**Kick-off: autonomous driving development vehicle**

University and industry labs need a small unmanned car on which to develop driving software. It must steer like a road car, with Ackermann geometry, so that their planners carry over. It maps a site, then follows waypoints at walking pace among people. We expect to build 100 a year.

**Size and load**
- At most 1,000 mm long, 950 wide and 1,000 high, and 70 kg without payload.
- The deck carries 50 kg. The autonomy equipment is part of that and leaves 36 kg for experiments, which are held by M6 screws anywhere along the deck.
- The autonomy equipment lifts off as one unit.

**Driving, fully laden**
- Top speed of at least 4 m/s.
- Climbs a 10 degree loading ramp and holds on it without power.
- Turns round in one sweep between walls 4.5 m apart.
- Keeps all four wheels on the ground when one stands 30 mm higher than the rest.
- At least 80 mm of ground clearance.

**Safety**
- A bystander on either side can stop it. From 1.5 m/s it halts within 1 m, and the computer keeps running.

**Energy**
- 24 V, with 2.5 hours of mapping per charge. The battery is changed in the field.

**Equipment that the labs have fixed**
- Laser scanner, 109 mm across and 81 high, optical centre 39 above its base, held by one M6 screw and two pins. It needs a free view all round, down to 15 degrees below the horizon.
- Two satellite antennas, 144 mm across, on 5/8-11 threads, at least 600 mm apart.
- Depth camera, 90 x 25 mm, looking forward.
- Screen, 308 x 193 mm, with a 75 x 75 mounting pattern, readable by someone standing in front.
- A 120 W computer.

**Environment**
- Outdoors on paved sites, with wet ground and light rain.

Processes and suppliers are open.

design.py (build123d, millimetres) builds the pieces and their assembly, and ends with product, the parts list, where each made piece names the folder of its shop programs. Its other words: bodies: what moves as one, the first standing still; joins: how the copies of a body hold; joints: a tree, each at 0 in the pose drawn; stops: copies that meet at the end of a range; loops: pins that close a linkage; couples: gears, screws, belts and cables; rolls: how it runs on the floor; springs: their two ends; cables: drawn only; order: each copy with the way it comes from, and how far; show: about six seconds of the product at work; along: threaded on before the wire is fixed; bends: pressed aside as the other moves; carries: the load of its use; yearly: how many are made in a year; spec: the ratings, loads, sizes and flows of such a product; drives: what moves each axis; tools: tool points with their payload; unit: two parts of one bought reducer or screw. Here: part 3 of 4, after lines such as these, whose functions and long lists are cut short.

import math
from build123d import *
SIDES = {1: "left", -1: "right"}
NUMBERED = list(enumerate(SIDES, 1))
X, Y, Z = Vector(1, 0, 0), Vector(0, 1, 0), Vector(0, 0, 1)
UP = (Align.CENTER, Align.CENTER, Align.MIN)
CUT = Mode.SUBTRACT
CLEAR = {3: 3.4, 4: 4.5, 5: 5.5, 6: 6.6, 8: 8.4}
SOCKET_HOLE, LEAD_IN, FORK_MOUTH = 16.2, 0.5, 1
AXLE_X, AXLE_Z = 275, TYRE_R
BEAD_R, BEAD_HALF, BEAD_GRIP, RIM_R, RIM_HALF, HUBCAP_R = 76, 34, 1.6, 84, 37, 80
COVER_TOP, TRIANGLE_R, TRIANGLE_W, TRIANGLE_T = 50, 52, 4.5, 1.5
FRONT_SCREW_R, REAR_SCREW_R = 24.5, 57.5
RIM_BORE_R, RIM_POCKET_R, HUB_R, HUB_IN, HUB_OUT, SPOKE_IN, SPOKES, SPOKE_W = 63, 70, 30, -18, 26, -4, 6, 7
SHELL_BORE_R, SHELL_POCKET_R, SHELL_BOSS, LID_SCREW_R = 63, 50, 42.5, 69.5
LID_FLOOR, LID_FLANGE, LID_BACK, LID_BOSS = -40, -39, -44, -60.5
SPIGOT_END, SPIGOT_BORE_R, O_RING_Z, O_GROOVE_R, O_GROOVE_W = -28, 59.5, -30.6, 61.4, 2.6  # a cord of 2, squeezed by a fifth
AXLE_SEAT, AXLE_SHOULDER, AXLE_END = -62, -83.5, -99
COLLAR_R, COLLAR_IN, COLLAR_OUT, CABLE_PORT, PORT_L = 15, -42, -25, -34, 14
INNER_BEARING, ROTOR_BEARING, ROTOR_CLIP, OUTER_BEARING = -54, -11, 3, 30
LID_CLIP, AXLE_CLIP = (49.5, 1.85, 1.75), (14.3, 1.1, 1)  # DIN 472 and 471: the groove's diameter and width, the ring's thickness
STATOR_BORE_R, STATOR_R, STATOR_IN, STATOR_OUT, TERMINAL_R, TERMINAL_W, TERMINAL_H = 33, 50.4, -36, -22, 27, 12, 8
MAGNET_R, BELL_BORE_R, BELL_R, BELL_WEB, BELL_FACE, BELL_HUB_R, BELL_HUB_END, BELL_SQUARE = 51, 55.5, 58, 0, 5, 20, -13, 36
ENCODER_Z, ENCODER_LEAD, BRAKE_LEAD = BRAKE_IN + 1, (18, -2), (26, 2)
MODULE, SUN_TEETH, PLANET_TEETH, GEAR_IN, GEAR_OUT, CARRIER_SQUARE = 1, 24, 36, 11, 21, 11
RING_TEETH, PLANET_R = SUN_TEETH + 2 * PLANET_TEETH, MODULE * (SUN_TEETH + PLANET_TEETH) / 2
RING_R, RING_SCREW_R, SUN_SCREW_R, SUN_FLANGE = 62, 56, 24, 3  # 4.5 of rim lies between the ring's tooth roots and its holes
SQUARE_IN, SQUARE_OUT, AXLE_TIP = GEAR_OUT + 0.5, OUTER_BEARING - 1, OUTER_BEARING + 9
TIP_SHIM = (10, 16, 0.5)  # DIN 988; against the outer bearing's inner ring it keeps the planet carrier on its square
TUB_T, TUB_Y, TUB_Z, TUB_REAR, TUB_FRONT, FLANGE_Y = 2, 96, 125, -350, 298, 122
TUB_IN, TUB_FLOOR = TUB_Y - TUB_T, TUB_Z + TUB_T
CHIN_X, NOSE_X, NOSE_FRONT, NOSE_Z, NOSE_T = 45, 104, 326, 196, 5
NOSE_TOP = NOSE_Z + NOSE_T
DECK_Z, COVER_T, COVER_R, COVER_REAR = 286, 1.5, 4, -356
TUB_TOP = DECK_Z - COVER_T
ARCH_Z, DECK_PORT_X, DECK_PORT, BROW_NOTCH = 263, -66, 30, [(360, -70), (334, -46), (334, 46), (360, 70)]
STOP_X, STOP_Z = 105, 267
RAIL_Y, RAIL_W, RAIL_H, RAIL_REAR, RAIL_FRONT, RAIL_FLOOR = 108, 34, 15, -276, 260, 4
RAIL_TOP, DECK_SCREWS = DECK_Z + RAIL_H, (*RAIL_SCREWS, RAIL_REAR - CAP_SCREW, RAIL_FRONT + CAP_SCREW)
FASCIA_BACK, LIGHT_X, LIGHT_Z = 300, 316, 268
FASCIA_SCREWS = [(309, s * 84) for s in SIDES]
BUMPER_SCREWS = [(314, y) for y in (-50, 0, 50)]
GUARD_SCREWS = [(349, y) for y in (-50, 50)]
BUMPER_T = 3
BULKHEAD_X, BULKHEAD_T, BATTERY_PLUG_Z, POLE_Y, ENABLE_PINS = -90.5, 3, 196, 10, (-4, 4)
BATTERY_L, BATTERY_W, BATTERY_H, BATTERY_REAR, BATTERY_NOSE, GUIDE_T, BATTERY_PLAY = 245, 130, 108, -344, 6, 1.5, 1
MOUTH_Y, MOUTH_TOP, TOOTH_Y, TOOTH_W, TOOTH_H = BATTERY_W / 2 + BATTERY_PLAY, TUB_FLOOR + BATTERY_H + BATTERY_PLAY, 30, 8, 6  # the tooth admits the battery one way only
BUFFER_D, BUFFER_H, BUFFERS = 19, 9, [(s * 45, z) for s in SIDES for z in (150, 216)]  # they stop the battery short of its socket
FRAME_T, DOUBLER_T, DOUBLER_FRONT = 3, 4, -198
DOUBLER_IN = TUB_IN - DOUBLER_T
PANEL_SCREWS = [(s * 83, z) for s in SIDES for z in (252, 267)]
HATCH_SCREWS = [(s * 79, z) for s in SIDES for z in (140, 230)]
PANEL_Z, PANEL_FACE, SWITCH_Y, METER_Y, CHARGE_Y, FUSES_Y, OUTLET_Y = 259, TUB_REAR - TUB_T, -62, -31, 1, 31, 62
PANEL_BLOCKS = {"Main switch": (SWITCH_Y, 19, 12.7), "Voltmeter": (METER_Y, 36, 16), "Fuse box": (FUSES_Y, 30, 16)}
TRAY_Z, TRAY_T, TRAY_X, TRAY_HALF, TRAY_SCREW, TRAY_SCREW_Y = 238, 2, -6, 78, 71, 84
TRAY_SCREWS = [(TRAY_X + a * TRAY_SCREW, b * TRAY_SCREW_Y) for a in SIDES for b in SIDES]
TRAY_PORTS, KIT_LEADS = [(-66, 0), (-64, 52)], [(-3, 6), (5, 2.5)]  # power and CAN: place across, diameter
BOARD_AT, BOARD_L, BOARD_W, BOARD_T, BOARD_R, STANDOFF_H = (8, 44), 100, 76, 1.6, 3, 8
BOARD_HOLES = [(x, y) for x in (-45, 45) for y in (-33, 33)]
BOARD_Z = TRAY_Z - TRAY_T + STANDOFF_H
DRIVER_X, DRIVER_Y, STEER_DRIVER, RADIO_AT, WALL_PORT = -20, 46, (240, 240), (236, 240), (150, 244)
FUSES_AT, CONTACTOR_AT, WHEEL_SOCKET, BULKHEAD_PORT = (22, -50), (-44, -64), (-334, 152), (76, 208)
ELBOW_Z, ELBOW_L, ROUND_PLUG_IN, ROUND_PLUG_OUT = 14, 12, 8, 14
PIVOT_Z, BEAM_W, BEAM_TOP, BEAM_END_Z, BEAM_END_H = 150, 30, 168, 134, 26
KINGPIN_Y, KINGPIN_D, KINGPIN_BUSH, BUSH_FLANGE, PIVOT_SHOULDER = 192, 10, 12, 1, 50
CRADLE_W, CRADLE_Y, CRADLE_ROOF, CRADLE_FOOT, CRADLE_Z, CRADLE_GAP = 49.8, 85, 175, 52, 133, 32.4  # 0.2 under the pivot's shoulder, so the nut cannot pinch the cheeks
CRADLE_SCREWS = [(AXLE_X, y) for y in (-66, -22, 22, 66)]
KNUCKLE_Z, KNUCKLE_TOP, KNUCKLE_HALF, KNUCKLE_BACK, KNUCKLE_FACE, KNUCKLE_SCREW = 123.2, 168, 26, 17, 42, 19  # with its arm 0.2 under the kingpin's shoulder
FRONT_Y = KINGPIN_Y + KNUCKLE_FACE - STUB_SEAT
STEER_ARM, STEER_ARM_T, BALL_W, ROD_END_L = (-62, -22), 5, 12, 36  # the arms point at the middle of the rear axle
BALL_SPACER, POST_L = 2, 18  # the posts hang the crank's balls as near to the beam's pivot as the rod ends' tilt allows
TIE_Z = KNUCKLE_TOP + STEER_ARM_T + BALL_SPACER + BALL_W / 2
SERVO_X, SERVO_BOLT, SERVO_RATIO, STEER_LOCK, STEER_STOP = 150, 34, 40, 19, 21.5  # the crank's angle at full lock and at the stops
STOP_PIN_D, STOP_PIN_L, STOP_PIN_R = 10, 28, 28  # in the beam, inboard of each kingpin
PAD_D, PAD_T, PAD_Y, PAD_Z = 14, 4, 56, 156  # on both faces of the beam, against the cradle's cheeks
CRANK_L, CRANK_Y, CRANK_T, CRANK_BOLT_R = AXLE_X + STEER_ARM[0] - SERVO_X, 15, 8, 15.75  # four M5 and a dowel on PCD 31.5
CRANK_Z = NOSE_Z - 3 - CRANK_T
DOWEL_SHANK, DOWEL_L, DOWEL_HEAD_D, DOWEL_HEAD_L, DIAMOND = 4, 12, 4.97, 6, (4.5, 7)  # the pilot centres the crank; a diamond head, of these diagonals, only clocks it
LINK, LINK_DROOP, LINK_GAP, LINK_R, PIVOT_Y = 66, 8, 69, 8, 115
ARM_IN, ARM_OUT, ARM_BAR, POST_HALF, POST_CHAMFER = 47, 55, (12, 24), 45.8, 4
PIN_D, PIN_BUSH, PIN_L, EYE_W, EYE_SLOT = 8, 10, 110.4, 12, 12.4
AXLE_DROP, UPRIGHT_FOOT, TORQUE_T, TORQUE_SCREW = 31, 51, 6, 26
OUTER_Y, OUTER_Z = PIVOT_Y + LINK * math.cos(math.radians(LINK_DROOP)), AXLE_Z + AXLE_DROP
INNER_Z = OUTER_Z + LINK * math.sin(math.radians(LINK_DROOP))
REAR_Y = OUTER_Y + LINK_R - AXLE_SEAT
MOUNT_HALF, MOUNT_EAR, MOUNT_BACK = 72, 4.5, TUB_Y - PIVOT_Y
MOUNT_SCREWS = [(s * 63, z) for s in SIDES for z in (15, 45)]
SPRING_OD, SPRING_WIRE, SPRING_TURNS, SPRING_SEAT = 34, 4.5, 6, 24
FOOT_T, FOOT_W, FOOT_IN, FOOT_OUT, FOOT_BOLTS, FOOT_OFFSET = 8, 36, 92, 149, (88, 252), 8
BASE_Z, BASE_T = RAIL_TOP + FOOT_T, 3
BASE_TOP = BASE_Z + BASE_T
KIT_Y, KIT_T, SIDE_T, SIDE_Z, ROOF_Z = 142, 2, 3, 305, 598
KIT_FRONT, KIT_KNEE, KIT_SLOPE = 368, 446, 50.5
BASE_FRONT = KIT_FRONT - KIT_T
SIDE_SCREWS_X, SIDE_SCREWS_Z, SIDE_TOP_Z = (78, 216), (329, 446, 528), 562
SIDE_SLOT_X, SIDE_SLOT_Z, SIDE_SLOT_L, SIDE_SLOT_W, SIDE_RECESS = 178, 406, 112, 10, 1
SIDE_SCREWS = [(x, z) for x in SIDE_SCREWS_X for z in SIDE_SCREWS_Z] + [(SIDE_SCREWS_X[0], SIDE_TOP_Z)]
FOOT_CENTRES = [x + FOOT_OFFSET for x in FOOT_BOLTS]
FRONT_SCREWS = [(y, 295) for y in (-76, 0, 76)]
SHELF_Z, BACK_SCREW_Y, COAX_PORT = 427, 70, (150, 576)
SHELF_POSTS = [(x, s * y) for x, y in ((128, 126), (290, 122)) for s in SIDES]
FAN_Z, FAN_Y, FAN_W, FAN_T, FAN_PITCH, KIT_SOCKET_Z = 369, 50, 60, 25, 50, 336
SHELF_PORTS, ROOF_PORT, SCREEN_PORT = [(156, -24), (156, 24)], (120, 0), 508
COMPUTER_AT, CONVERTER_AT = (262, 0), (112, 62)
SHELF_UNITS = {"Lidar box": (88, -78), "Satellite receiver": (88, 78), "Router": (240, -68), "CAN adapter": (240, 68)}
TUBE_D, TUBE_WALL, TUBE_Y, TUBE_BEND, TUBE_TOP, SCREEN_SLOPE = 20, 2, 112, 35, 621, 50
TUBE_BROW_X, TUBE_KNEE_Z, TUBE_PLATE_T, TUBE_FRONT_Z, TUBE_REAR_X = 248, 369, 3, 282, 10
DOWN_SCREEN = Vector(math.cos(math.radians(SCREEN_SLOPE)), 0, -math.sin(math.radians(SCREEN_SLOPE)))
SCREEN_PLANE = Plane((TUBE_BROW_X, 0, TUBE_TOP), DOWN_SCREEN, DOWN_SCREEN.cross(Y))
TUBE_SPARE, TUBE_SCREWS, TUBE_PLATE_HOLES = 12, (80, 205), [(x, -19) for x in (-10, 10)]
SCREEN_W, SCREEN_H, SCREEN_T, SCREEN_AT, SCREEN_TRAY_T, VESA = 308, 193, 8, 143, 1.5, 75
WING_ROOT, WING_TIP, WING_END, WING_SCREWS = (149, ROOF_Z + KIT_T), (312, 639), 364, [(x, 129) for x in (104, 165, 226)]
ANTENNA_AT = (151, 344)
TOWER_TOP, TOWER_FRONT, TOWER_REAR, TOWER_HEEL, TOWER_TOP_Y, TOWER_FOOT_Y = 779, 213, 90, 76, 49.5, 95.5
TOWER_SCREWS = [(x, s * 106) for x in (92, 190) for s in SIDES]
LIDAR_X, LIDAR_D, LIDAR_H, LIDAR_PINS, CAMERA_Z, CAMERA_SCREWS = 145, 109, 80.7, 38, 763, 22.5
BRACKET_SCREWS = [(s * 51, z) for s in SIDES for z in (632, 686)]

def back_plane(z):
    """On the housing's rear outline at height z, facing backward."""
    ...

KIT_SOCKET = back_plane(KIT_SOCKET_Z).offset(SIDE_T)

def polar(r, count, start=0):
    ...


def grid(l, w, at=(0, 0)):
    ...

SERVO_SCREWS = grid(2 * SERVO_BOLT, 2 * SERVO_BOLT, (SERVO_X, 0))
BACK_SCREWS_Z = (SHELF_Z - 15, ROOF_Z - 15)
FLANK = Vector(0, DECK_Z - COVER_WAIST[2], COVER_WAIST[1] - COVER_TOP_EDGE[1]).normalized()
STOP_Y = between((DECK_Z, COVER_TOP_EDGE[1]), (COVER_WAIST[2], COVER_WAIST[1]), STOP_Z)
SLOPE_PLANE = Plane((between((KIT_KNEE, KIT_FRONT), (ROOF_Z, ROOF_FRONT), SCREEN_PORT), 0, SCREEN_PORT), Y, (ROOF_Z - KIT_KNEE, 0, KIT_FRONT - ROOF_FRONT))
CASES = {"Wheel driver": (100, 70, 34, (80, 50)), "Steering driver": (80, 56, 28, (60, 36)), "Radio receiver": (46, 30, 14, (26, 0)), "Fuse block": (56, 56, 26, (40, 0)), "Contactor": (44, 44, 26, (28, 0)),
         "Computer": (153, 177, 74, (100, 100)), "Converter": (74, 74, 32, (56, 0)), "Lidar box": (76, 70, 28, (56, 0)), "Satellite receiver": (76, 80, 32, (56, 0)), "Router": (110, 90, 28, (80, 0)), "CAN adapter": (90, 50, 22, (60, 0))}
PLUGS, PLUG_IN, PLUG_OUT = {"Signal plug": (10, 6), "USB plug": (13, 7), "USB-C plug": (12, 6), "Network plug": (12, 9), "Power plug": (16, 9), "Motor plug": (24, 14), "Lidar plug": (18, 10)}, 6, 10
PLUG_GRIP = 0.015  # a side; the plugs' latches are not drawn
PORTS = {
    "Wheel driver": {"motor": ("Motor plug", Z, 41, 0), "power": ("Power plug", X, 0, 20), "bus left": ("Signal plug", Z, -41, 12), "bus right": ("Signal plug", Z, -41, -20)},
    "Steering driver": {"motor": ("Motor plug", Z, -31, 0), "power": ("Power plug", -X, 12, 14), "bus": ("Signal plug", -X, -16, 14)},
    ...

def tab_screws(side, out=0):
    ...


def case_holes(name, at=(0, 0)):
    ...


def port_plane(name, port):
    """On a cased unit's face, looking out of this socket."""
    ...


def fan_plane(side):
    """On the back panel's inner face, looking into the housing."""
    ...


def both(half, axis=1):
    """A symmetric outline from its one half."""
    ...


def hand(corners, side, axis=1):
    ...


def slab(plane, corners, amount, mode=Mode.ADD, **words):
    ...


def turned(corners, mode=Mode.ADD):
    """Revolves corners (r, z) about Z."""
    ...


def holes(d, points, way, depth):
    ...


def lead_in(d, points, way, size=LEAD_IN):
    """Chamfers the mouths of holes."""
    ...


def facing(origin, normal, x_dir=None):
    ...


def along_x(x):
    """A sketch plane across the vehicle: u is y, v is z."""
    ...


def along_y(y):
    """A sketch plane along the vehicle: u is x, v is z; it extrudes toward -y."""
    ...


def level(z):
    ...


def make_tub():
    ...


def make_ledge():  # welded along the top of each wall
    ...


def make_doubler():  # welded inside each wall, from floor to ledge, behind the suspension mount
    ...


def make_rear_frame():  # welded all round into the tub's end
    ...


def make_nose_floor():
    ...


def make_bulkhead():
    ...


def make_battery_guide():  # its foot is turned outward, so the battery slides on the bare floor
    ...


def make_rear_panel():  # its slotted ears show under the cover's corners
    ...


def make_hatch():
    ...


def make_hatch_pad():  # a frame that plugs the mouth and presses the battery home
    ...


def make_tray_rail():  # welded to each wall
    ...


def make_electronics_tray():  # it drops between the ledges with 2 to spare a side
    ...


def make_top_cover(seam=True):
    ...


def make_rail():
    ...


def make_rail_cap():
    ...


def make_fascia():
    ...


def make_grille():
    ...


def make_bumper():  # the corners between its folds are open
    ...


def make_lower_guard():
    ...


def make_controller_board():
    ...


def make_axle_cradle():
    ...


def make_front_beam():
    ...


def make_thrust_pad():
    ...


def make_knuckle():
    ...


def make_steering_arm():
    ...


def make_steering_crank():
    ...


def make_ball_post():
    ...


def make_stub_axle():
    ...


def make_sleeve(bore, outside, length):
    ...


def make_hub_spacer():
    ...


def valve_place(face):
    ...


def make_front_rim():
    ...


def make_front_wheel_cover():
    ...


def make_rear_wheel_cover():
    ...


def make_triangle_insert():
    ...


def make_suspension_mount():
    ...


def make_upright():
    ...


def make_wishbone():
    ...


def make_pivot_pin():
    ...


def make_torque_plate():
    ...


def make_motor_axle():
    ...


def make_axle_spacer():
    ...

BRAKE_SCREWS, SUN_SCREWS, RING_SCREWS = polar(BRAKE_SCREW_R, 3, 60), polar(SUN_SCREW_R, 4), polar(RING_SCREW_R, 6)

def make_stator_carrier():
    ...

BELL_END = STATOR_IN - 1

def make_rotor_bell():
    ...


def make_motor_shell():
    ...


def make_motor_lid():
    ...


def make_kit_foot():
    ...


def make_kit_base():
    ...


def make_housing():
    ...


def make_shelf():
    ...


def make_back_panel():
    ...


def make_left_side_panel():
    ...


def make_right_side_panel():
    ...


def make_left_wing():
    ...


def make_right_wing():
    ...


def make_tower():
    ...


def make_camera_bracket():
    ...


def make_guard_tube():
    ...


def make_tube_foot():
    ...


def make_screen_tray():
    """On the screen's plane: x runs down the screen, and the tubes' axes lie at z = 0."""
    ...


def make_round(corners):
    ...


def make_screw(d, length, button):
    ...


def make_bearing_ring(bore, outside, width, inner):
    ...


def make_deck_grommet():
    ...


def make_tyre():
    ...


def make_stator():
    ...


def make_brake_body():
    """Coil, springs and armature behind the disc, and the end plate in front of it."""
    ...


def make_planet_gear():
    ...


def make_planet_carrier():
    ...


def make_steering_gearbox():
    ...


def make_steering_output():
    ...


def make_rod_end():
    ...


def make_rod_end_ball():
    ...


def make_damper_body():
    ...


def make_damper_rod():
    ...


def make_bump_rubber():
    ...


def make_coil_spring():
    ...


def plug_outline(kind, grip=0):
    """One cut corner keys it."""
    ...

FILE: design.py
def make_case(name, fins=0):
    """A cased unit, standing on its tapped face."""
    l, w, h, _ = CASES[name]
    with BuildPart() as case:
        slab(Plane.XY, both([(-l / 2, w / 2, 2), (l / 2, w / 2, 2)]), h)
        if fins:
            with Locations(*[(0, (k - (fins - 1) / 2) * (w - 16) / (fins - 1), h) for k in range(fins)]):
                Box(l - 36, 3.5, 12, mode=CUT)
        holes(4, [(*p, 0) for p in case_holes(name)], Z, 9)
        for port, (kind, *_) in PORTS[name].items():
            if kind in PLUGS:
                slab(port_plane(name, port), plug_outline(kind), -PLUG_IN, CUT)
            else:
                with Locations(port_plane(name, port)):
                    Cylinder(5, PLUG_OUT, align=UP)
    return case.part


def make_fan():
    with BuildPart() as fan:
        slab(Plane.XY, both([(-FAN_W / 2, FAN_W / 2, 4), (FAN_W / 2, FAN_W / 2, 4)]), FAN_T)
        holes(FAN_W - 3, [(0, 0, 0)], Z, FAN_T)
        holes(3.3, [(*p, 0) for p in grid(FAN_PITCH, FAN_PITCH)], Z, FAN_T)
        Cylinder(13, FAN_T - 2, align=UP)
        Box(FAN_W - 2, 3, 3, align=UP)
        with PolarLocations(19, 7):
            with Locations((0, 0, 13)):
                Box(16, 1.2, 20, rotation=(40, 0, 0))
    return fan.part


def make_battery():
    socket = BATTERY_PLUG_Z - TUB_FLOOR
    with BuildPart() as battery:
        slab(along_x(0), both([(BATTERY_W / 2, 0, 8), (BATTERY_W / 2, BATTERY_H, 8)], 0), BATTERY_L)
        chamfer(battery.edges().group_by(Axis.X)[-1], BATTERY_NOSE)
        slab(along_y(45), [(0, 54), (24, 54), (24, 94), (4, 94), (4, 82), (0, 82)], 90, CUT)  # a grip with a lip for the fingers
        slab(level(BATTERY_H), [(x, TOOTH_Y + s * (TOOTH_W / 2 + 2)) for x, s in ((0, -1), (BATTERY_L, -1), (BATTERY_L, 1), (0, 1))], -TOOTH_H, CUT)
        for d, points in ((6, [(BATTERY_L, s * POLE_Y, socket) for s in SIDES]), (2, [(BATTERY_L, 0, socket + up) for up in ENABLE_PINS])):
            holes(d, points, -X, 14)
            lead_in(d, points, -X, 1.5)
    return battery.part


def make_contact(r, nose, tail):
    """A pin with a collar, which is moulded into the socket."""
    return make_round([(0, -nose), (0.6 * r, -nose), (r, 1 - nose), (r, 5), (r + 1, 5), (r + 1, 8), (r, 8), (r, tail), (0, tail)])


POLE_CONTACT, ENABLE_CONTACT = (3, 22, 27), (1, 18, 19)


def make_battery_socket():
    pole, enable = make_contact(*POLE_CONTACT), make_contact(*ENABLE_CONTACT)
    with BuildPart() as socket:
        slab(Plane.XY, both([(-36, 12, 4), (36, 12, 4)]), 3)
        slab(level(BATTERY_REAR + BATTERY_L + 2 - BULKHEAD_X - BULKHEAD_T), both([(-20, 10), (20, 10)]), 27)
        holes(CLEAR[4], [(s * 29, 0, 0) for s in SIDES], Z, 3)
        with Locations(*[(s * POLE_Y, 0) for s in SIDES]):
            add(pole, mode=CUT)
        with Locations(*[(0, up) for up in ENABLE_PINS]):
            add(enable, mode=CUT)
    return socket.part


def make_stop_button():
    return make_round([(0, -40), (10.8, -40), (10.8, -12), (11, -12), (11, 0), (21, 0), (21, 2), (19, 4), (14, 4), (13, 9), (9, 9), (9, 14), (15, 14), (15, 19, 2), (10, 23, 4), (0, 23.5)])


def make_panel_socket(high):
    return make_round([(0, -18), (8, -18), (8, 0), (10, 0), (10, 2), (8, 2), (8, high), (0, high)])


def round_plug_seat(mouth, mode):
    """The nose of a round plug behind this plane, with the flat that keys it."""
    with BuildSketch(mouth) as nose:
        Circle(6.5 + PLUG_GRIP * (mode == Mode.ADD))
        with Locations((0, 7)):
            Rectangle(13, 3, mode=CUT)
    extrude(nose.sketch, -ROUND_PLUG_IN, mode=mode)


def make_round_plug():  # it passes through the axle's nut, the torque plate and the upright
    with BuildPart() as plug:
        turned([(0, 0), (8, 0), (8, ROUND_PLUG_OUT - 3), (6, ROUND_PLUG_OUT), (0, ROUND_PLUG_OUT)])
        round_plug_seat(Plane.XY, Mode.ADD)
    return plug.part


def make_kit_socket():
    with BuildPart() as socket:
        add(make_panel_socket(ELBOW_L))
        round_plug_seat(level(ELBOW_L), CUT)
    return socket.part


ELBOW_MOUTH = Plane((ELBOW_L, 0, ELBOW_Z), Y, X)


def make_wheel_socket():
    with BuildPart() as socket:
        turned([(0, -24), (8, -24), (8, 0), (10, 0), (10, 2), (8.5, 2), (8.5, ELBOW_Z + 9, 3), (0, ELBOW_Z + 9)])
        with Locations(ELBOW_MOUTH.offset(-ELBOW_L)):
            Cylinder(8, ELBOW_L, align=UP)
        round_plug_seat(ELBOW_MOUTH, CUT)
    return socket.part


def make_panel_block(name, depth=17):
    _, l, w = PANEL_BLOCKS[name]
    with BuildPart() as block:
        Box(l + 2, w + 2.3, 2, align=UP)
        barb = -TUB_T - 0.1
        slab(along_y(w / 2), both([(l / 2, 0), (l / 2, barb), (l / 2 + 0.6, barb), (l / 2, barb - 4), (l / 2, -depth)], 0), w)
    return block.part


def make_light_bar():
    with BuildPart() as bar:
        slab(along_x(0), both([(92, -5.5), (92, 5.5)], 0), 4)
    return bar.part


def make_t_nut():
    with BuildPart() as nut:
        slab(along_x(-8), both([(8, 7), (8, RAIL_H - 3), (3.9, RAIL_H - 3), (3.9, RAIL_H - 0.5)], 0), 16)
        holes(6, [(0, 0, 0)], Z, RAIL_H)
    return nut.part


LIDAR_R, LIDAR_WINDOW = LIDAR_D / 2, (18, 60)


def make_lidar_base():
    low = LIDAR_WINDOW[0]
    with BuildPart() as base:
        turned([(0, 0), (LIDAR_R - 1, 0), (LIDAR_R, 1), (LIDAR_R, low), (6, low), (6, 70), (8, 70), (8, 73), (0, 73)])
        with Locations(Plane((-LIDAR_R + 2, 0, 10), z_dir=-X)):
            Cylinder(5, 8, align=UP)
            Cylinder(3.5, 16, align=UP)
        with Locations(*[(s * LIDAR_PINS, 0, -3) for s in SIDES]):
            Cylinder(2, 3, align=UP)
        holes(6, [(0, 0, 0)], Z, 12)
    return base.part


def make_lidar_rotor():
    with BuildPart() as rotor:
        turned([(6.05, LIDAR_WINDOW[0] + 0.1), (47, LIDAR_WINDOW[0] + 0.1), (47, 24), (12, 24), (12, 69.9), (6.05, 69.9)])
        for s in SIDES:  # emitter and receiver: a lens barrel and a stack of boards each
            with Locations(Plane((8, s * 18, 39), z_dir=X)):
                Cylinder(15.5, 26, align=UP)
            with Locations(*[(-20, s * (16 + 4 * k), 24) for k in range(4)]):
                Box(26, 1.6, 38, align=UP)
    return rotor.part


def make_camera():
    with BuildPart() as camera:
        with BuildSketch():
            SlotOverall(90, 25)
        extrude(amount=24)
        holes(3, [(s * CAMERA_SCREWS, 0, 0) for s in SIDES], Z, 6)
    return camera.part


def make_camera_glass():
    with BuildPart() as glass:
        with BuildSketch(level(24)):
            SlotOverall(86, 21)
        extrude(amount=1.2)
        for x, d in ((-32, 8), (-17, 12), (2, 7), (32, 8)):
            holes(d, [(x, 0, 24.7)], Z, 1)
    return glass.part


def display_outline(room):
    side = SCREEN_W / 2 - 2.5 + room
    return both([(2.5 - room - SCREEN_H / 2, side), (SCREEN_H / 2 - 21 + room, side)])


def make_screen():
    with BuildPart() as screen:
        slab(Plane.XY, both([(-SCREEN_H / 2, SCREEN_W / 2, 2), (SCREEN_H / 2, SCREEN_W / 2, 2)]), SCREEN_T)
        slab(level(SCREEN_T), display_outline(1), -1, CUT)
        holes(4, [(*p, 0) for p in grid(VESA, VESA)], Z, 5.5)
    return screen.part


def make_display():
    with BuildPart() as display:
        slab(level(SCREEN_T), display_outline(0), -1)
    return display.part


ANTENNA_R, ANTENNA_RIM, ANTENNA_PLUG, ANTENNA_THREAD = 72, 25, 46, 15.9


def make_antenna_base():
    with BuildPart() as base:
        turned([(ANTENNA_THREAD / 2, 0), (21, 0), (27, 13, 12), (56, 17, 40), (ANTENNA_R - 1, ANTENNA_RIM - 2), (ANTENNA_R, ANTENNA_RIM), (0, ANTENNA_RIM), (0, 19), (ANTENNA_THREAD / 2, 19)])
        with Locations((0, -ANTENNA_PLUG, 3)):
            Cylinder(4.5, 15, align=UP)
        with Locations((0, -ANTENNA_PLUG, 9)):
            Cylinder(7, 9, align=UP)
    return base.part


def make_antenna_dome():
    with BuildPart() as dome:
        with BuildSketch(Plane.XZ):
            with BuildLine():
                Polyline((0, 57), (0, ANTENNA_RIM), (ANTENNA_R, ANTENNA_RIM), (ANTENNA_R, ANTENNA_RIM + 6), (ANTENNA_R - 3, ANTENNA_RIM + 10))
                TangentArc((0, 57), (ANTENNA_R - 3, ANTENNA_RIM + 10), tangent=(1, 0))
            make_face()
        revolve(axis=Axis.Z)
    return dome.part


# The build, copy by copy, in the order of assembly

PLACES, BODIES, JOINS, STEPS = {}, {"frame": []}, [], [[]]
HOME = Location()
SCREWS = {"Screw M3x6": (3, 6, True), "Screw M4x6": (4, 6, True), "Screw M4x8": (4, 8, True), "Black screw M4x8": (4, 8, True), "Screw M4x10": (4, 10, True), "Black screw M4x30": (4, 30, True),
          "Screw M5x10": (5, 10, True), "Screw M5x16": (5, 16, True), "Screw M6x12": (6, 12, True), "Screw M6x16": (6, 16, True), "Screw M8x30": (8, 30, True),
          "Cap screw M3x10": (3, 10, False), "Cap screw M4x12": (4, 12, False), "Cap screw M4x16": (4, 16, False), "Cap screw M5x16": (5, 16, False), "Cap screw M6x12": (6, 12, False), "Cap screw M6x16": (6, 16, False), "Cap screw M6x20": (6, 20, False), "Cap screw M8x40": (8, 40, False)}
BEARINGS = {"6202": (15, 35, 11), "6200": (10, 30, 9), "6005": (25, 47, 12), "6902": (15, 28, 7)}


def place(piece, location=HOME, body="frame"):
    PLACES.setdefault(piece, []).append(location)
    BODIES.setdefault(body, []).append(name := f"{piece}-{len(PLACES[piece])}")
    return name


def fit(names, way=None, travel=40, **words):
    """A step of the assembly: these copies come from that way."""
    STEPS[-1].append({"put": names, **({"from": [*Vector(way).normalized()], "travel": travel} if way is not None else {}), **words})


def put(piece, location=HOME, way=None, travel=40, body="frame", **joined):
    """Places one copy, fits it and joins it, as in press="Tub-1"."""
    fit([name := place(piece, location, body)], way, travel)
    JOINS.extend([name, other, how] for how, other in joined.items())
    return name


def fasten(piece, points, out, body="frame", press=None):
    """Screws or nuts that bear at these points and come from out."""
    fit(names := [place(piece, facing(p, out), body) for p in points], out, SCREWS.get(piece, (0, 10))[1] + 4)
    JOINS.extend([name, press, "press"] for name in names if press)
    return names


def clinch(d, sheet, points, out):
    fasten(f"Clinch nut M{d}", points, out, press=sheet)


def bearing(size, location, way, inner_body, outer_body, seat, travel=30):
    rings = [place(f"Bearing {size} {ring}", location, body) for ring, body in (("inner", inner_body), ("outer", outer_body))]
    fit(rings, way, travel)
    JOINS.append([rings[1], seat, "press"])
    return rings[0]


def aside():
    """Starts a group that is built on the bench."""
    STEPS.append([])


def bring(group, way=None, travel=40, **words):
    steps = STEPS.pop()
    STEPS[-1].append({"group": group, "steps": steps})
    fit([f"@{group}"], way, travel, **words)


def spot(location, x, y, z):
    return (location * Pos(x, y, z)).position


def mount_case(name, plane, at, t, travel=60, spare=(), path=None):
    """A cased unit on a sheet of thickness t, screwed from behind, and the plugs of its leads."""
    case = place(name, location := plane.location * Pos(*at))
    fit([case], path=path) if path else fit([case], plane.z_dir, travel)
    fasten("Screw M4x8", [plane.from_local_coords((*p, -t)) for p in case_holes(name, at)], -plane.z_dir)
    for port, (kind, *_) in PORTS[name].items():
        if kind in PLUGS and port not in spare:
            put(kind, socket := location * port_plane(name, port).location, Plane(socket).z_dir, PLUG_IN + 1, press=case)


def build_tub():
    tub = put("Tub")
    floor = put("Nose floor", way=X, travel=240, weld=tub)
    bulkhead = put("Bulkhead", way=Z, travel=170, weld=tub)
    for s in SIDES:  # spot welded
        turn = Rot(0, 0, 90 - 90 * s)
        put("Battery guide", Pos(BATTERY_REAR + BATTERY_L / 2, s * (MOUTH_Y + GUIDE_T), TUB_FLOOR) * turn, Z, 170, weld=tub)
        put("Tray rail", Pos(TRAY_X, 0, TRAY_Z - TRAY_T) * turn, Z, 60, weld=tub)
    doublers = {s: put("Doubler", along_y(s * TUB_IN + DOUBLER_T * (s < 0)).location, Z, 160, weld=tub) for s in SIDES}
    frame = put("Rear frame", way=-X, weld=tub)
    JOINS.extend([doubler, frame, "weld"] for doubler in doublers.values())
    for s in SIDES:
        ledge = put("Ledge", Pos(0, 0, TUB_TOP - TUB_T * (s > 0)) * Rot(90 - 90 * s, 0, 0), Z, weld=tub)
        clinch(4, ledge, [(x, s * RAIL_Y, TUB_TOP - TUB_T) for x in DECK_SCREWS], -Z)
    clinch(6, floor, [(*p, NOSE_TOP) for p in BUMPER_SCREWS], Z)
    clinch(4, bulkhead, [(BULKHEAD_X, s * 29, BATTERY_PLUG_Z) for s in SIDES], -X)
    clinch(4, frame, [(TUB_REAR + FRAME_T, y, z) for y, z in HATCH_SCREWS + PANEL_SCREWS], X)
    for k, s in NUMBERED:
        clinch(4, f"Tray rail-{k}", [(x, y, TRAY_Z - TRAY_T - TUB_T) for x, y in TRAY_SCREWS if y * s > 0], -Z)
        clinch(6, doublers[s], [(x - AXLE_X, s * DOUBLER_IN, INNER_Z + z) for x, z in MOUNT_SCREWS], -s * Y)
        fasten("Wall grommet", [(WALL_PORT[0], s * TUB_IN, WALL_PORT[1])], s * Y)
    fasten("Grommet 3", [(BULKHEAD_X, s * BULKHEAD_PORT[0], BULKHEAD_PORT[1]) for s in SIDES], X)


def build_hub_motor(s, hub):
    side, out = SIDES[s], s * Y
    fixed, wheel, spinning = f"{side} upright", f"{side} rear wheel", f"{side} rotor"
    axle = put("Motor axle", hub, body=fixed)
    put("Stator key", hub, X, 10, fixed)
    aside()
    carrier = put("Stator carrier", hub, body=fixed)
    put("Hub stator", hub, -out, 20, fixed, glue=carrier)
    put("Encoder head", hub * Pos(0, 0, ENCODER_Z), out, 10, fixed, glue=carrier)
    fit([place("Brake body", hub, fixed), place("Brake disc", hub, spinning)], out, 10)
    fasten("Cap screw M4x12", [spot(hub, *p, COLLAR_OUT) for p in BRAKE_SCREWS], -out, fixed)
    bring(f"{side} stator set", out, 80)
    JOINS.append([carrier, axle, "press"])
    aside()
    bell = put("Rotor bell", hub, body=spinning)
    put("Hub rotor", hub * Pos(0, 0, BELL_END), -out, 20, spinning, glue=bell)
    put("Encoder ring", hub * Pos(0, 0, BELL_HUB_END - 2), -out, 30, spinning, glue=bell)
    for z in (ROTOR_BEARING, ROTOR_CLIP - BEARINGS["6902"][2]):
        JOINS.append([bearing("6902", hub * Pos(0, 0, z), out, fixed, spinning, bell, 20), axle, "press"])
    bring(f"{side} rotor set", out, 80)
    put("Axle circlip", hub * Pos(0, 0, ROTOR_CLIP), out, 40, fixed)
    put("Sun gear", hub, out, 40, spinning)
    fasten("Screw M4x8", [spot(hub, *p, BELL_FACE + SUN_FLANGE) for p in SUN_SCREWS], out, spinning)
    fit([spider := place("Planet carrier", hub, fixed), *[place("Planet gear", hub * Pos(*p), f"{side} planet {k}") for k, p in enumerate(polar(PLANET_R, 3), 1)]], out, 30)
    JOINS.append([spider, axle, "press"])
    put("Carrier shim", hub * Pos(0, 0, SQUARE_OUT), out, 15, fixed)
    aside()
    shell = put("Motor shell", hub, body=wheel)
    bearing("6200", hub * Pos(0, 0, OUTER_BEARING), -out, fixed, wheel, shell, 80)
    put("Ring gear", hub, -out, 60, wheel)
    fasten("Cap screw M4x16", [spot(hub, *p, GEAR_IN) for p in RING_SCREWS], -out, wheel)
    put("Tyre", hub, -out, 90, wheel)
    bring(f"{side} shell set", out, 90)  # turned a little until the teeth mesh
    aside()
    lid = put("Motor lid", hub, body=wheel)
    bearing("6005", hub * Pos(0, 0, INNER_BEARING), -out, fixed, wheel, lid)
    put("Lid circlip", hub * Pos(0, 0, INNER_BEARING - LID_CLIP[2]), -out, 10, wheel)
    put("Shaft seal", hub * Pos(0, 0, LID_BOSS + LEAD_IN), -out, 15, wheel, press=lid)
    put("Lid seal", hub * Pos(0, 0, O_RING_Z), out, 10, wheel)
    bring(f"{side} lid set", -out, 75)
    fasten("Cap screw M4x12", [spot(hub, *p, LID_FLANGE) for p in polar(LID_SCREW_R, 6)], -out, wheel)
    put("Tyre valve", facing(spot(hub, *valve_place(LID_FLANGE)), -out), -out, 20, wheel)
    put("Axle spacer", hub * Pos(0, 0, AXLE_SEAT), -out, 50, fixed)


def fit_wheel_cover(kind, hub, out, body, screws, seat):
    aside()
    cover = put(f"{kind} wheel cover", hub, body=body)
    put("Triangle insert", hub * Pos(0, 0, COVER_TOP - TRIANGLE_T), out, 10, body, glue=cover)
    bring(f"{body} cover", out, 40)
    fasten("Cap screw M3x10", [spot(hub, *p, seat + 4) for p in screws], out, body)


def rear_pivots(s):
    """Lower inner, upper inner, lower outer and upper outer pivot."""
    return [Vector(-AXLE_X, s * y, z + up) for y, z in ((PIVOT_Y, INNER_Z), (OUTER_Y, OUTER_Z)) for up in (0, LINK_GAP)]


def rear_hub(s):
    return Pos(-AXLE_X, s * REAR_Y, AXLE_Z) * Rot(-90 * s, 0, 0)


def wheel_socket(s):
    """In the tub's wall, with its elbow toward the motor's axle."""
    x, z = WHEEL_SOCKET
    return facing((x, s * TUB_Y, z), s * Y, (-AXLE_X - x, 0, AXLE_Z - z))


def build_rear_corner(s):
    side, out, turn = SIDES[s], s * Y, Rot(0, 0, 90 - 90 * s)
    upright = f"{side} upright"
    low_in, top_in, low_out, top_out = rear_pivots(s)
    down = (low_out - top_in).normalized()

    def wishbone(location, body):
        aside()
        arm = put("Wishbone", location, body=body)
        for end in SIDES:
            fasten("Pivot bush", [spot(location, 0, y, 0) + X * end * ARM_IN for y in (0, LINK)], -end * X, body, arm)
        bring(f"{body} set", out, 90)

    def pin(at, body):
        put("Pivot pin", facing(at, X), s * X, PIN_L + 5, body)
        for end in SIDES:
            fasten("Pin washer", [at + X * end * PIN_L / 2], end * X, body)
            fasten("Screw M5x10", [at + X * end * (PIN_L / 2 + 1.2)], end * X, body)

    socket = put("Wheel socket", wheel_socket(s), out, 30)
    fit([place("Socket nut", facing((WHEEL_SOCKET[0], s * DOUBLER_IN, WHEEL_SOCKET[1]), -out))], path=[[*-out * 18.5], [30, 0, 0], [0, 0, 150]])
    aside()
    put("Suspension mount", Pos(low_in) * turn)
    wishbone(Pos(low_in) * turn * Rot(-LINK_DROOP, 0, 0), f"{side} lower arm")
    pin(low_in, "frame")
    wishbone(Pos(top_out) * turn * Rot(0, 0, 180) * Rot(LINK_DROOP, 0, 0), f"{side} upper arm")
    fit([place("Damper body", facing(top_in, down, X), f"{side} damper"), place("Damper rod", facing(low_out, -down, X), f"{side} damper rod"), place("Bump rubber", facing(low_out, -down, X), f"{side} damper rod"),
         place("Coil spring", facing(top_in + down * SPRING_SEAT, down, X), f"{side} damper")], down, 110)
    pin(top_in, "frame")
    put("Upright", Pos(low_out) * turn, out, 40, upright)
    pin(low_out, upright)
    pin(top_out, upright)
    bring(f"{side} suspension", out, 40)
    fasten("Screw M6x16", [(x - AXLE_X, s * (TUB_Y + MOUNT_EAR), INNER_Z + z) for x, z in MOUNT_SCREWS], out)
    hub = rear_hub(s)
    plate = AXLE_SEAT - 2 * LINK_R - TORQUE_T
    put("Torque plate", hub * Pos(0, 0, plate), -out, 10, upright)
    fasten("Screw M5x16", [spot(hub, k * TORQUE_SCREW, 0, plate) for k in SIDES], -out, upright)
    aside()
    build_hub_motor(s, hub)
    fit_wheel_cover("Rear", hub * Rot(0, 0, 180), out, f"{side} rear wheel", polar(REAR_SCREW_R, 6, 30), RIM_HALF)
    bring(f"{side} hub motor", out, 60)
    put("Washer M20", facing(spot(hub, 0, 0, plate), -out), -out, 17, upright)
    put("Axle nut", facing(spot(hub, 0, 0, plate - 3), -out), -out, 14, upright)
    put("Wheel plug", mouth := wheel_socket(s) * ELBOW_MOUTH.location, Plane(mouth).z_dir, ROUND_PLUG_IN + 1, press=socket)


def tie_ends(s):
    """The ball on the crank and the ball on the steering arm."""
    return Vector(SERVO_X + CRANK_L, s * CRANK_Y, CRANK_Z - POST_L - BALL_W / 2), Vector(AXLE_X + STEER_ARM[0], s * (KINGPIN_Y + STEER_ARM[1]), TIE_Z)


def build_front_axle():
    aside()
    put("Axle cradle", Pos(AXLE_X, 0, 0))
    aside()
    beam = put("Front beam", Pos(AXLE_X, 0, 0), body="beam")
    for s in SIDES:
        fasten("Kingpin bush", [(AXLE_X + s * BEAM_W / 2, 0, PIVOT_Z)], s * X, "beam", beam)
        fasten("Kingpin bush", [(AXLE_X, k * KINGPIN_Y, BEAM_END_Z + BEAM_END_H * (s > 0)) for k in SIDES], s * Z, "beam", beam)
        fasten("Thrust pad", [(AXLE_X + s * (BEAM_W / 2 + BUSH_FLANGE - PAD_T), k * PAD_Y, PAD_Z) for k in SIDES], s * X, "beam", beam)
        put("Stop pin", Pos(AXLE_X, s * (KINGPIN_Y - STOP_PIN_R), KNUCKLE_TOP + STEER_ARM_T - STOP_PIN_L), Z, STOP_PIN_L, "beam", press=beam)
    bring("beam set", -Z, 50)
    put("Shoulder screw", facing((AXLE_X + CRADLE_W / 2, 0, PIVOT_Z), X), X, 70)
    fasten("Lock nut M8", [(AXLE_X + CRADLE_W / 2 - PIVOT_SHOULDER, 0, PIVOT_Z)], -X)
    for s, side in SIDES.items():
        knuckle, at = f"{side} knuckle", Pos(AXLE_X, s * KINGPIN_Y, 0)
        put("Knuckle", at * Rot(0, 0, 90 - 90 * s), s * Y, 50, knuckle)
        put("Steering arm", at * Pos(0, 0, KNUCKLE_TOP + STEER_ARM_T * (s < 0)) * Rot(90 - 90 * s, 0, 0), Z, 20, knuckle)
        top = KNUCKLE_TOP + STEER_ARM_T
        put("Shoulder screw", at * Pos(0, 0, top), Z, 65, knuckle)
        fasten("Lock nut M8", [spot(at, 0, 0, top - PIVOT_SHOULDER)], -Z, knuckle)
        fasten("Cap screw M6x12", [spot(at, k * KNUCKLE_SCREW, 0, top) for k in SIDES], Z, knuckle)
    bring("front axle", -Z, 60)
    fasten("Cap screw M6x16", [(*p, NOSE_TOP) for p in CRADLE_SCREWS], Z)
    servo = Pos(SERVO_X, 0, 0)
    fit([place("Steering gearbox", servo), place("Steering motor", servo), place("Steering rotor", servo, "steering rotor"), place("Steering output", servo, "crank")], Z, 110)
    fasten("Screw M5x10", [(*p, NOSE_TOP + 5) for p in SERVO_SCREWS], Z)
    aside()  # the crank lies flat on the press's anvil
    crank = put("Steering crank", servo * Pos(0, 0, CRANK_Z), body="crank")
    put("Dowel 5x12", servo * Pos(CRANK_BOLT_R, 0, CRANK_Z + CRANK_T + DOWEL_HEAD_L - DOWEL_L), Z, 20, "crank", press=crank)
    bring("crank set", -Z, 70)
    fasten("Cap screw M5x16", [spot(servo, *p, CRANK_Z) for p in polar(CRANK_BOLT_R, 4, 45)], -Z, "crank")
    for s, side in SIDES.items():
        rod, knuckle, wheel, out = f"{side} tie rod", f"{side} knuckle", f"{side} front wheel", s * Y
        inner, outer = tie_ends(s)
        along = (outer - inner).normalized()
        put("Ball spacer", Pos(outer - Z * (BALL_W / 2 + BALL_SPACER)), Z, 10, knuckle)
        aside()
        put("Tie rod", facing((inner + outer) / 2 + along * 55, along), body=rod)
        for ball, way, carrier in ((inner, along, "crank"), (outer, -along, knuckle)):
            put("Jam nut", facing(ball + way * ROD_END_L, way), -way, 25, rod)
            fit([place("Rod end", facing(ball, X.cross(along) * s, way), rod), place("Rod end ball", Pos(ball), carrier)], -way, 25)
        bring(f"{rod} set", path=[[-30, 0, 0], [0, 0, -70]])
        put("Ball post", Pos(inner + Z * BALL_W / 2), -X, 20, "crank")
        put("Ball spacer", Pos(inner - Z * (BALL_W / 2 + BALL_SPACER)), -Z, 10, "crank")
        fasten("Cap screw M8x40", [inner - Z * (BALL_W / 2 + BALL_SPACER)], -Z, "crank")
        fasten("Screw M8x30", [outer + Z * BALL_W / 2], Z, knuckle)
        fasten("Lock nut M8", [(outer.X, outer.Y, KNUCKLE_TOP)], -Z, knuckle)
        hub = Pos(AXLE_X, s * FRONT_Y, AXLE_Z) * Rot(-90 * s, 0, 0)
        put("Stub axle", hub, out, 30, knuckle)
        hub *= Rot(0, 0, -6 if s > 0 else 185)
        aside()
        rim = put("Front rim", hub, body=wheel)
        bearing("6202", hub * Pos(0, 0, HUB_IN), -out, knuckle, wheel, rim, 40)
        put("Hub spacer", hub * Pos(0, 0, HUB_IN + 11), out, 50, knuckle)
        bearing("6202", hub * Pos(0, 0, HUB_OUT - 11), out, knuckle, wheel, rim)
        put("Tyre valve", facing(spot(hub, *valve_place(-RIM_HALF)), -out), -out, 20, wheel)
        put("Tyre", hub, out, 90, wheel)  # levered over the flange by way of the well
        bring(f"{wheel} set", out, 90)
        fasten("Washer M10", [spot(hub, 0, 0, HUB_OUT)], out, knuckle)
        fasten("Lock nut M10", [spot(hub, 0, 0, HUB_OUT + 2)], out, knuckle)
        fit_wheel_cover("Front", hub, out, wheel, polar(FRONT_SCREW_R, 3), HUB_OUT)

def build_electrics():
    for s in SIDES:
        mount_case("Wheel driver", level(TUB_FLOOR), (DRIVER_X, s * DRIVER_Y), TUB_T, spare=["bus right"] * (s < 0), path=[[0, 0, 55], [0, -12 * s, 0], [0, 0, 120]])  # down between the tray's rails
    face = BULKHEAD_X + BULKHEAD_T
    pins = [*[place("Battery contact", facing((face, s * POLE_Y, BATTERY_PLUG_Z), X)) for s in SIDES], *[place("Enable contact", facing((face, 0, BATTERY_PLUG_Z + up), X)) for up in ENABLE_PINS]]
    fit([place("Battery socket", facing((face, 0, BATTERY_PLUG_Z), X, Y)), *pins], X, 30)
    fasten("Screw M4x8", [(face + 3, s * 29, BATTERY_PLUG_Z) for s in SIDES], X)
    for y, z in BUFFERS:
        put("Battery buffer", facing((BULKHEAD_X, y, z), X), -X, 10, glue="Bulkhead-1")
    mount_case("Steering driver", Plane((0, -TUB_IN, 0), X, Y), (STEER_DRIVER[0], -STEER_DRIVER[1]), TUB_T, 20)
    mount_case("Radio receiver", along_y(TUB_IN), RADIO_AT, TUB_T, 20)
    aside()
    tray, under = put("Electronics tray"), TRAY_Z - TRAY_T
    posts = [(BOARD_AT[0] + x, BOARD_AT[1] + y) for x, y in BOARD_HOLES]
    fasten("Standoff", [(*p, under) for p in posts], Z, press=tray)
    fasten("Grommet 2", [(*p, under) for p in TRAY_PORTS], Z)
    put("Controller board", Pos(*BOARD_AT, BOARD_Z), Z)
    fasten("Screw M3x6", [(*p, BOARD_Z + BOARD_T) for p in posts], Z)
    mount_case("Fuse block", level(TRAY_Z), FUSES_AT, TRAY_T)
    mount_case("Contactor", level(TRAY_Z), CONTACTOR_AT, TRAY_T)
    bring("tray set", Z, 80)
    fasten("Screw M4x8", [(*p, TRAY_Z) for p in TRAY_SCREWS], Z)
    aside()
    panel = put("Rear panel")
    for piece, (y, *_) in PANEL_BLOCKS.items():
        put(piece, facing((PANEL_FACE, y, PANEL_Z), -X, Y), -X, snap=panel)
    for piece, y in (("Charge socket", CHARGE_Y), ("Outlet", OUTLET_Y)):
        put(piece, facing((PANEL_FACE, y, PANEL_Z), -X), -X)
        fasten("Socket nut", [(TUB_REAR, y, PANEL_Z)], X)
    bring("rear panel set", -X, 50)
    fasten("Screw M4x8", [(PANEL_FACE, y, z) for y, z in PANEL_SCREWS], -X)


def build_body():  # the sealing tape under cover and rear panel and round the fascia is not drawn
    aside()
    put("Top cover")
    put("Deck grommet", Pos(DECK_PORT_X, 0, DECK_Z), Z, 10)
    for s in SIDES:
        at, out = Vector(STOP_X, s * STOP_Y, STOP_Z), Vector(0, s * FLANK.Y, FLANK.Z)
        put("Stop button", facing(at, out), out, 50)
        put("Stop button nut", facing(at - out * COVER_T, -out), -out, 45)
    bring("cover set", Z, 110)
    for s in SIDES:
        line = Pos(0, s * RAIL_Y, DECK_Z)
        put("Rail", line, Z)
        for x in FOOT_BOLTS:
            put("T-nut", line * Pos(x, 0, 0), X, RAIL_FRONT + 12 - x)
        for x, way in ((RAIL_FRONT, 1), (RAIL_REAR, -1)):
            put("Rail cap", line * Pos(x, 0, 0) * Rot(0, 0, 90 - 90 * way), way * X, 15)
        fasten("Screw M4x10", [spot(line, x, 0, RAIL_FLOOR) for x in DECK_SCREWS], Z)  # T-nuts slide over the low heads
    aside()
    fascia = put("Fascia")
    put("Grille", way=X, glue=fascia)
    put("Light bar", Pos(LIGHT_X, 0, LIGHT_Z), X, glue=fascia)
    bring("fascia set", X, 60)
    fasten("Tapping screw", [(*p, NOSE_Z) for p in FASCIA_SCREWS], -Z)
    aside()
    clinch(4, put("Bumper"), [(*p, NOSE_Z) for p in GUARD_SCREWS], Z)
    bring("bumper set", X, 90)
    fasten("Screw M6x12", [(*p, NOSE_Z - BUMPER_T) for p in BUMPER_SCREWS], -Z)
    put("Lower guard", way=-Z, travel=70)
    fasten("Black screw M4x8", [(*p, NOSE_Z - BUMPER_T - TUB_T) for p in GUARD_SCREWS], -Z)
    put("Battery", Pos(BATTERY_REAR, 0, TUB_FLOOR), -X, BATTERY_L + 20)
    aside()
    hatch = put("Hatch")
    put("Hatch pad", way=X, travel=10, glue=hatch)
    bring("hatch set", -X, 30)
    fasten("Screw M4x8", [(TUB_REAR - TUB_T, y, z) for y, z in HATCH_SCREWS], -X)


def build_kit():
    for s in SIDES:
        for x in FOOT_CENTRES:
            put("Kit foot", Pos(x, s * RAIL_Y, RAIL_TOP + FOOT_T * (s < 0)) * Rot(90 - 90 * s, 0, 0), Z)
    front_feet = {s: [(s * (TUBE_Y + v), TUBE_FRONT_Z + u) for u, v in TUBE_PLATE_HOLES] for s in SIDES}
    rear_feet = {s: [(TUBE_REAR_X + u, s * (TUBE_Y + v)) for u, v in TUBE_PLATE_HOLES] for s in SIDES}
    aside()
    base = put("Kit base")
    clinch(4, base, [(BASE_FRONT - BASE_T, *p) for p in FRONT_SCREWS + front_feet[1] + front_feet[-1]], -X)
    clinch(4, base, [(*p, BASE_Z) for p in rear_feet[1] + rear_feet[-1]], -Z)
    fasten("Shelf post", [(*p, BASE_TOP) for p in SHELF_POSTS], Z)
    fasten("Screw M4x10", [(*p, BASE_Z) for p in SHELF_POSTS], -Z)
    for s in SIDES:
        clinch(4, base, [(x, s * (KIT_Y - BASE_T), SIDE_SCREWS_Z[0]) for x in SIDE_SCREWS_X], -s * Y)
        mount_case("Converter", level(BASE_TOP), (CONVERTER_AT[0], s * CONVERTER_AT[1]), BASE_T)
    mount_case("Computer", level(BASE_TOP), COMPUTER_AT, BASE_T)
    bring("base set", Z, 70)
    fasten("Cap screw M6x20", [(x, s * RAIL_Y, BASE_TOP) for x in FOOT_BOLTS for s in SIDES], Z)
    wing_screws = {s: hand(WING_SCREWS, s) for s in SIDES}
    backs = {z: (back_plane(z).z_dir, [back_plane(z).origin + Y * s * BACK_SCREW_Y for s in SIDES]) for z in BACK_SCREWS_Z}
    aside()
    shelf = put("Shelf")
    out, points = backs[BACK_SCREWS_Z[0]]
    clinch(4, shelf, [p - out * KIT_T for p in points], -out)
    for s in SIDES:
        clinch(4, shelf, [(x, s * (KIT_Y - KIT_T), SIDE_SCREWS_Z[1]) for x in SIDE_SCREWS_X], -s * Y)
    fasten("Grommet 2", [(*p, SHELF_Z) for p in SHELF_PORTS], Z)
    for name, at in SHELF_UNITS.items():
        mount_case(name, level(SHELF_Z + KIT_T), at, KIT_T)
    bring("shelf set", Z, 40)
    fasten("Screw M4x10", [(*p, SHELF_Z + KIT_T) for p in SHELF_POSTS], Z)
    aside()
    housing = put("Housing")
    clinch(4, housing, [(*p, ROOF_Z - KIT_T) for p in TOWER_SCREWS + wing_screws[1] + wing_screws[-1]], -Z)
    out, points = backs[BACK_SCREWS_Z[1]]
    clinch(4, housing, [p - out * KIT_T for p in points], -out)
    for s in SIDES:
        clinch(4, housing, [(x, s * (KIT_Y - KIT_T), z) for x, z in SIDE_SCREWS if z > SIDE_SCREWS_Z[1]], -s * Y)
        clinch(4, housing, tab_screws(s, -KIT_T), -SLOPE_PLANE.z_dir)
    put("Roof grommet", Pos(*ROOF_PORT, ROOF_Z - KIT_T), Z, 14)
    fasten("Screen grommet", [SLOPE_PLANE.origin - SLOPE_PLANE.z_dir * KIT_T], SLOPE_PLANE.z_dir)
    bring("housing set", Z, 120)
    fasten("Screw M4x8", [(KIT_FRONT, *p) for p in FRONT_SCREWS], X)
    for s, side in SIDES.items():
        aside()
        put(f"{side.title()} side panel")
        fasten("Antenna grommet", [(COAX_PORT[0], s * KIT_Y, COAX_PORT[1])], s * Y)
        bring(f"{side} panel set", s * Y, 30)
        fasten("Black screw M4x8", [(x, s * (KIT_Y + SIDE_T - SIDE_RECESS * (z == SIDE_SCREWS_Z[2])), z) for x, z in SIDE_SCREWS], s * Y)
    aside()
    put("Back panel")
    for fan in map(fan_plane, SIDES):
        put("Fan", fan.location, fan.z_dir, 10)
        fasten("Tapping screw", [fan.from_local_coords((*p, -SIDE_T)) for p in grid(FAN_PITCH, FAN_PITCH)], -fan.z_dir)
    socket = put("Kit socket", KIT_SOCKET.location, KIT_SOCKET.z_dir, 20)
    put("Socket nut", facing(back_plane(KIT_SOCKET_Z).origin, -KIT_SOCKET.z_dir), -KIT_SOCKET.z_dir, 17)
    bring("back panel set", path=[[-10, 0, -4], [-80, 0, 0]])  # the fans dip under the shelf's lip
    for out, points in backs.values():
        fasten("Screw M4x8", [p + out * SIDE_T for p in points], out)
    put("Kit plug", KIT_SOCKET.offset(ELBOW_L).location, KIT_SOCKET.z_dir, ROUND_PLUG_IN + 1, press=socket)
    aside()
    clinch(3, put("Tower"), [(TOWER_FRONT - KIT_T, *p) for p in BRACKET_SCREWS], -X)
    put("Camera bracket", way=X)
    fasten("Screw M3x6", [(TOWER_FRONT + KIT_T, *p) for p in BRACKET_SCREWS], X)
    camera, lidar = facing((TOWER_FRONT, 0, CAMERA_Z), X, Y), Pos(LIDAR_X, 0, TOWER_TOP)
    fit([place("Camera", camera), place("Camera glass", camera)], X)
    fasten("Screw M3x6", [(TOWER_FRONT - KIT_T, s * CAMERA_SCREWS, CAMERA_Z) for s in SIDES], -X)
    fit([place("Lidar base", lidar), place("Lidar window", lidar * Pos(0, 0, LIDAR_WINDOW[0])), place("Lidar cap", lidar), place("Lidar rotor", lidar, "lidar rotor")], Z)
    fasten("Screw M6x12", [(LIDAR_X, 0, TOWER_TOP - KIT_T)], -Z)
    bring("tower set", Z, 30)
    fasten("Screw M4x8", [(*p, ROOF_Z + KIT_T) for p in TOWER_SCREWS], Z)
    for s, side in SIDES.items():
        aside()
        tube = put("Guard tube", Pos(0, s * TUBE_Y, 0))
        put("Tube foot", facing((BASE_FRONT, s * TUBE_Y, TUBE_FRONT_Z), X, -s * Z), -X, 20, weld=tube)
        put("Tube foot", facing((TUBE_REAR_X, s * TUBE_Y, BASE_TOP), Z, s * X), -Z, 20, weld=tube)
        bring(f"{side} guard", s * Y, 70)
        fasten("Screw M4x8", [(BASE_FRONT + TUBE_PLATE_T, *p) for p in front_feet[s]], X)
        fasten("Screw M4x8", [(*p, BASE_TOP + TUBE_PLATE_T) for p in rear_feet[s]], Z)
        aside()
        put(f"{side.title()} wing")
        antenna = Pos(ANTENNA_AT[0], s * ANTENNA_AT[1], WING_TIP[1]) * Rot(0, 0, 90 - 90 * s)
        fit([place("Antenna base", antenna), place("Antenna dome", antenna)], Z)
        put("Antenna screw", facing(spot(antenna, 0, 0, -KIT_T), -Z), -Z, 24)
        bring(f"{side} wing set", s * Y, 50)
        fasten("Screw M4x8", [(*p, ROOF_Z + KIT_T) for p in wing_screws[s]], Z)
        fasten("Screw M4x8", tab_screws(s, KIT_T), SLOPE_PLANE.z_dir)
    aside()
    plane, back = SCREEN_PLANE.location, TUBE_D / 2 + 1
    put("Screen tray", plane)
    screen = plane * Pos(SCREEN_AT, 0, back + SCREEN_TRAY_T)
    fit([place("Screen", screen), place("Display", screen)], Y, SCREEN_W)
    fasten("Screw M4x6", [spot(plane, *p, back) for p in grid(VESA, VESA, (SCREEN_AT, 0))], -SCREEN_PLANE.z_dir)
    bring("screen set", SCREEN_PLANE.z_dir, 40)
    for s in SIDES:
        fasten("Black screw M4x30", [spot(plane, u, s * (TUBE_Y + TUBE_D / 2 + SCREEN_TRAY_T), 0) for u in TUBE_SCREWS], s * Y)
        for u, reach in zip(TUBE_SCREWS, (-70, 70)):  # from under the screen's upper and lower edge
            fit([place("Lock nut M4", facing(spot(plane, u, s * (TUBE_Y - TUBE_D / 2), 0), -s * Y))], path=[[*Y * -14 * s], [*DOWN_SCREEN * reach]])


build_tub()
build_front_axle()
build_electrics()
for each in SIDES:
    build_rear_corner(each)
build_body()
build_kit()


def copies(piece, shape):
    return [location * shape for location in PLACES[piece]]


def screws(piece):
    return copies(piece, make_screw(*SCREWS[piece]))


def rings(size, ring):
    return copies(f"Bearing {size} {ring}", make_bearing_ring(*BEARINGS[size], ring == "inner"))


if __name__ == "__main__":
    assembly = Compound(children=[
        *copies("Tub", make_tub()),  # Tub
        *copies("Ledge", make_ledge()),  # Ledge
        *copies("Doubler", make_doubler()),  # Doubler
        *copies("Rear frame", make_rear_frame()),  # Rear frame
        *copies("Tray rail", make_tray_rail()),  # Tray rail
        *copies("Nose floor", make_nose_floor()),  # Nose floor
        *copies("Bulkhead", make_bulkhead()),  # Bulkhead
        *copies("Battery guide", make_battery_guide()),  # Battery guide
        *copies("Rear panel", make_rear_panel()),  # Rear panel
        *copies("Hatch", make_hatch()),  # Hatch
        *copies("Hatch pad", make_hatch_pad()),  # Hatch pad
        *copies("Electronics tray", make_electronics_tray()),  # Electronics tray
        *copies("Top cover", make_top_cover()),  # Top cover
        *copies("Rail", make_rail()),  # Rail
        *copies("Rail cap", make_rail_cap()),  # Rail cap
        *copies("Fascia", make_fascia()),  # Fascia
        *copies("Grille", make_grille()),  # Grille
        *copies("Bumper", make_bumper()),  # Bumper
        *copies("Lower guard", make_lower_guard()),  # Lower guard
        *copies("Controller board", make_controller_board()),  # Controller board
        *copies("Axle cradle", make_axle_cradle()),  # Axle cradle
        *copies("Front beam", make_front_beam()),  # Front beam
        *copies("Knuckle", make_knuckle()),  # Knuckle
        *copies("Steering arm", make_steering_arm()),  # Steering arm
        *copies("Steering crank", make_steering_crank()),  # Steering crank
        *copies("Ball post", make_ball_post()),  # Ball post
        *copies("Thrust pad", make_thrust_pad()),  # Thrust pad
        *copies("Stub axle", make_stub_axle()),  # Stub axle
        *copies("Hub spacer", make_hub_spacer()),  # Hub spacer
        *copies("Front rim", make_front_rim()),  # Front rim
        *copies("Front wheel cover", make_front_wheel_cover()),  # Front wheel cover
        *copies("Rear wheel cover", make_rear_wheel_cover()),  # Rear wheel cover
        *copies("Triangle insert", make_triangle_insert()),  # Triangle insert
        *copies("Suspension mount", make_suspension_mount()),  # Suspension mount
        *copies("Upright", make_upright()),  # Upright
        *copies("Wishbone", make_wishbone()),  # Wishbone
        *copies("Pivot pin", make_pivot_pin()),  # Pivot pin
        *copies("Torque plate", make_torque_plate()),  # Torque plate
        *copies("Coil spring", make_coil_spring()),  # Coil spring
        *copies("Motor axle", make_motor_axle()),  # Motor axle
        *copies("Axle spacer", make_axle_spacer()),  # Axle spacer
        *copies("Stator carrier", make_stator_carrier()),  # Stator carrier
        *copies("Rotor bell", make_rotor_bell()),  # Rotor bell
        *copies("Motor shell", make_motor_shell()),  # Motor shell
        *copies("Motor lid", make_motor_lid()),  # Motor lid
        *copies("Kit foot", make_kit_foot()),  # Kit foot
        *copies("Kit base", make_kit_base()),  # Kit base
        *copies("Housing", make_housing()),  # Housing
        *copies("Shelf", make_shelf()),  # Shelf
        *copies("Back panel", make_back_panel()),  # Back panel
        *copies("Left side panel", make_left_side_panel()),  # Left side panel
        *copies("Right side panel", make_right_side_panel()),  # Right side panel
        *copies("Left wing", make_left_wing()),  # Left wing
        *copies("Right wing", make_right_wing()),  # Right wing
        *copies("Tower", make_tower()),  # Tower
        *copies("Camera bracket", make_camera_bracket()),  # Camera bracket
        *copies("Guard tube", make_guard_tube()),  # Guard tube
        *copies("Tube foot", make_tube_foot()),  # Tube foot
        *copies("Screen tray", make_screen_tray()),  # Screen tray
        *copies("Tyre", make_tyre()),  # Tyre
        *copies("Planet carrier", make_planet_carrier()),  # Planet carrier
        *copies("Carrier shim", make_sleeve(*TIP_SHIM)),  # Carrier shim
        *copies("Planet gear", make_planet_gear()),  # Planet gear
        *copies("Steering gearbox", make_steering_gearbox()),  # Steering gearbox
        *copies("Steering output", make_steering_output()),  # Steering output
        *copies("Rod end", make_rod_end()),  # Rod end
        *copies("Rod end ball", make_rod_end_ball()),  # Rod end ball
        *copies("Damper body", make_damper_body()),  # Damper body
        *copies("Damper rod", make_damper_rod()),  # Damper rod
        *copies("Bump rubber", make_bump_rubber()),  # Bump rubber
        *copies("Battery", make_battery()),  # Battery
        *copies("Battery socket", make_battery_socket()),  # Battery socket
        *copies("Battery contact", make_contact(*POLE_CONTACT)),  # Battery contact
        *copies("Enable contact", make_contact(*ENABLE_CONTACT)),  # Enable contact
        *copies("Stop button", make_stop_button()),  # Stop button
        *copies("Light bar", make_light_bar()),  # Light bar
        *copies("Deck grommet", make_deck_grommet()),  # Deck grommet
        *copies("Lidar base", make_lidar_base()),  # Lidar base
        *copies("Lidar rotor", make_lidar_rotor()),  # Lidar rotor
        *copies("Camera", make_camera()),  # Camera
        *copies("Camera glass", make_camera_glass()),  # Camera glass
        *copies("Screen", make_screen()),  # Screen
        *copies("Display", make_display()),  # Display
        *copies("Antenna base", make_antenna_base()),  # Antenna base
        *copies("Antenna dome", make_antenna_dome()),  # Antenna dome
        *copies("Hub stator", make_stator()),  # Hub stator
        *copies("Hub rotor", make_sleeve(2 * MAGNET_R, 2 * BELL_BORE_R - 0.06, STATOR_OUT - STATOR_IN + 2)),  # Hub rotor
        *copies("Brake body", make_brake_body()),  # Brake body
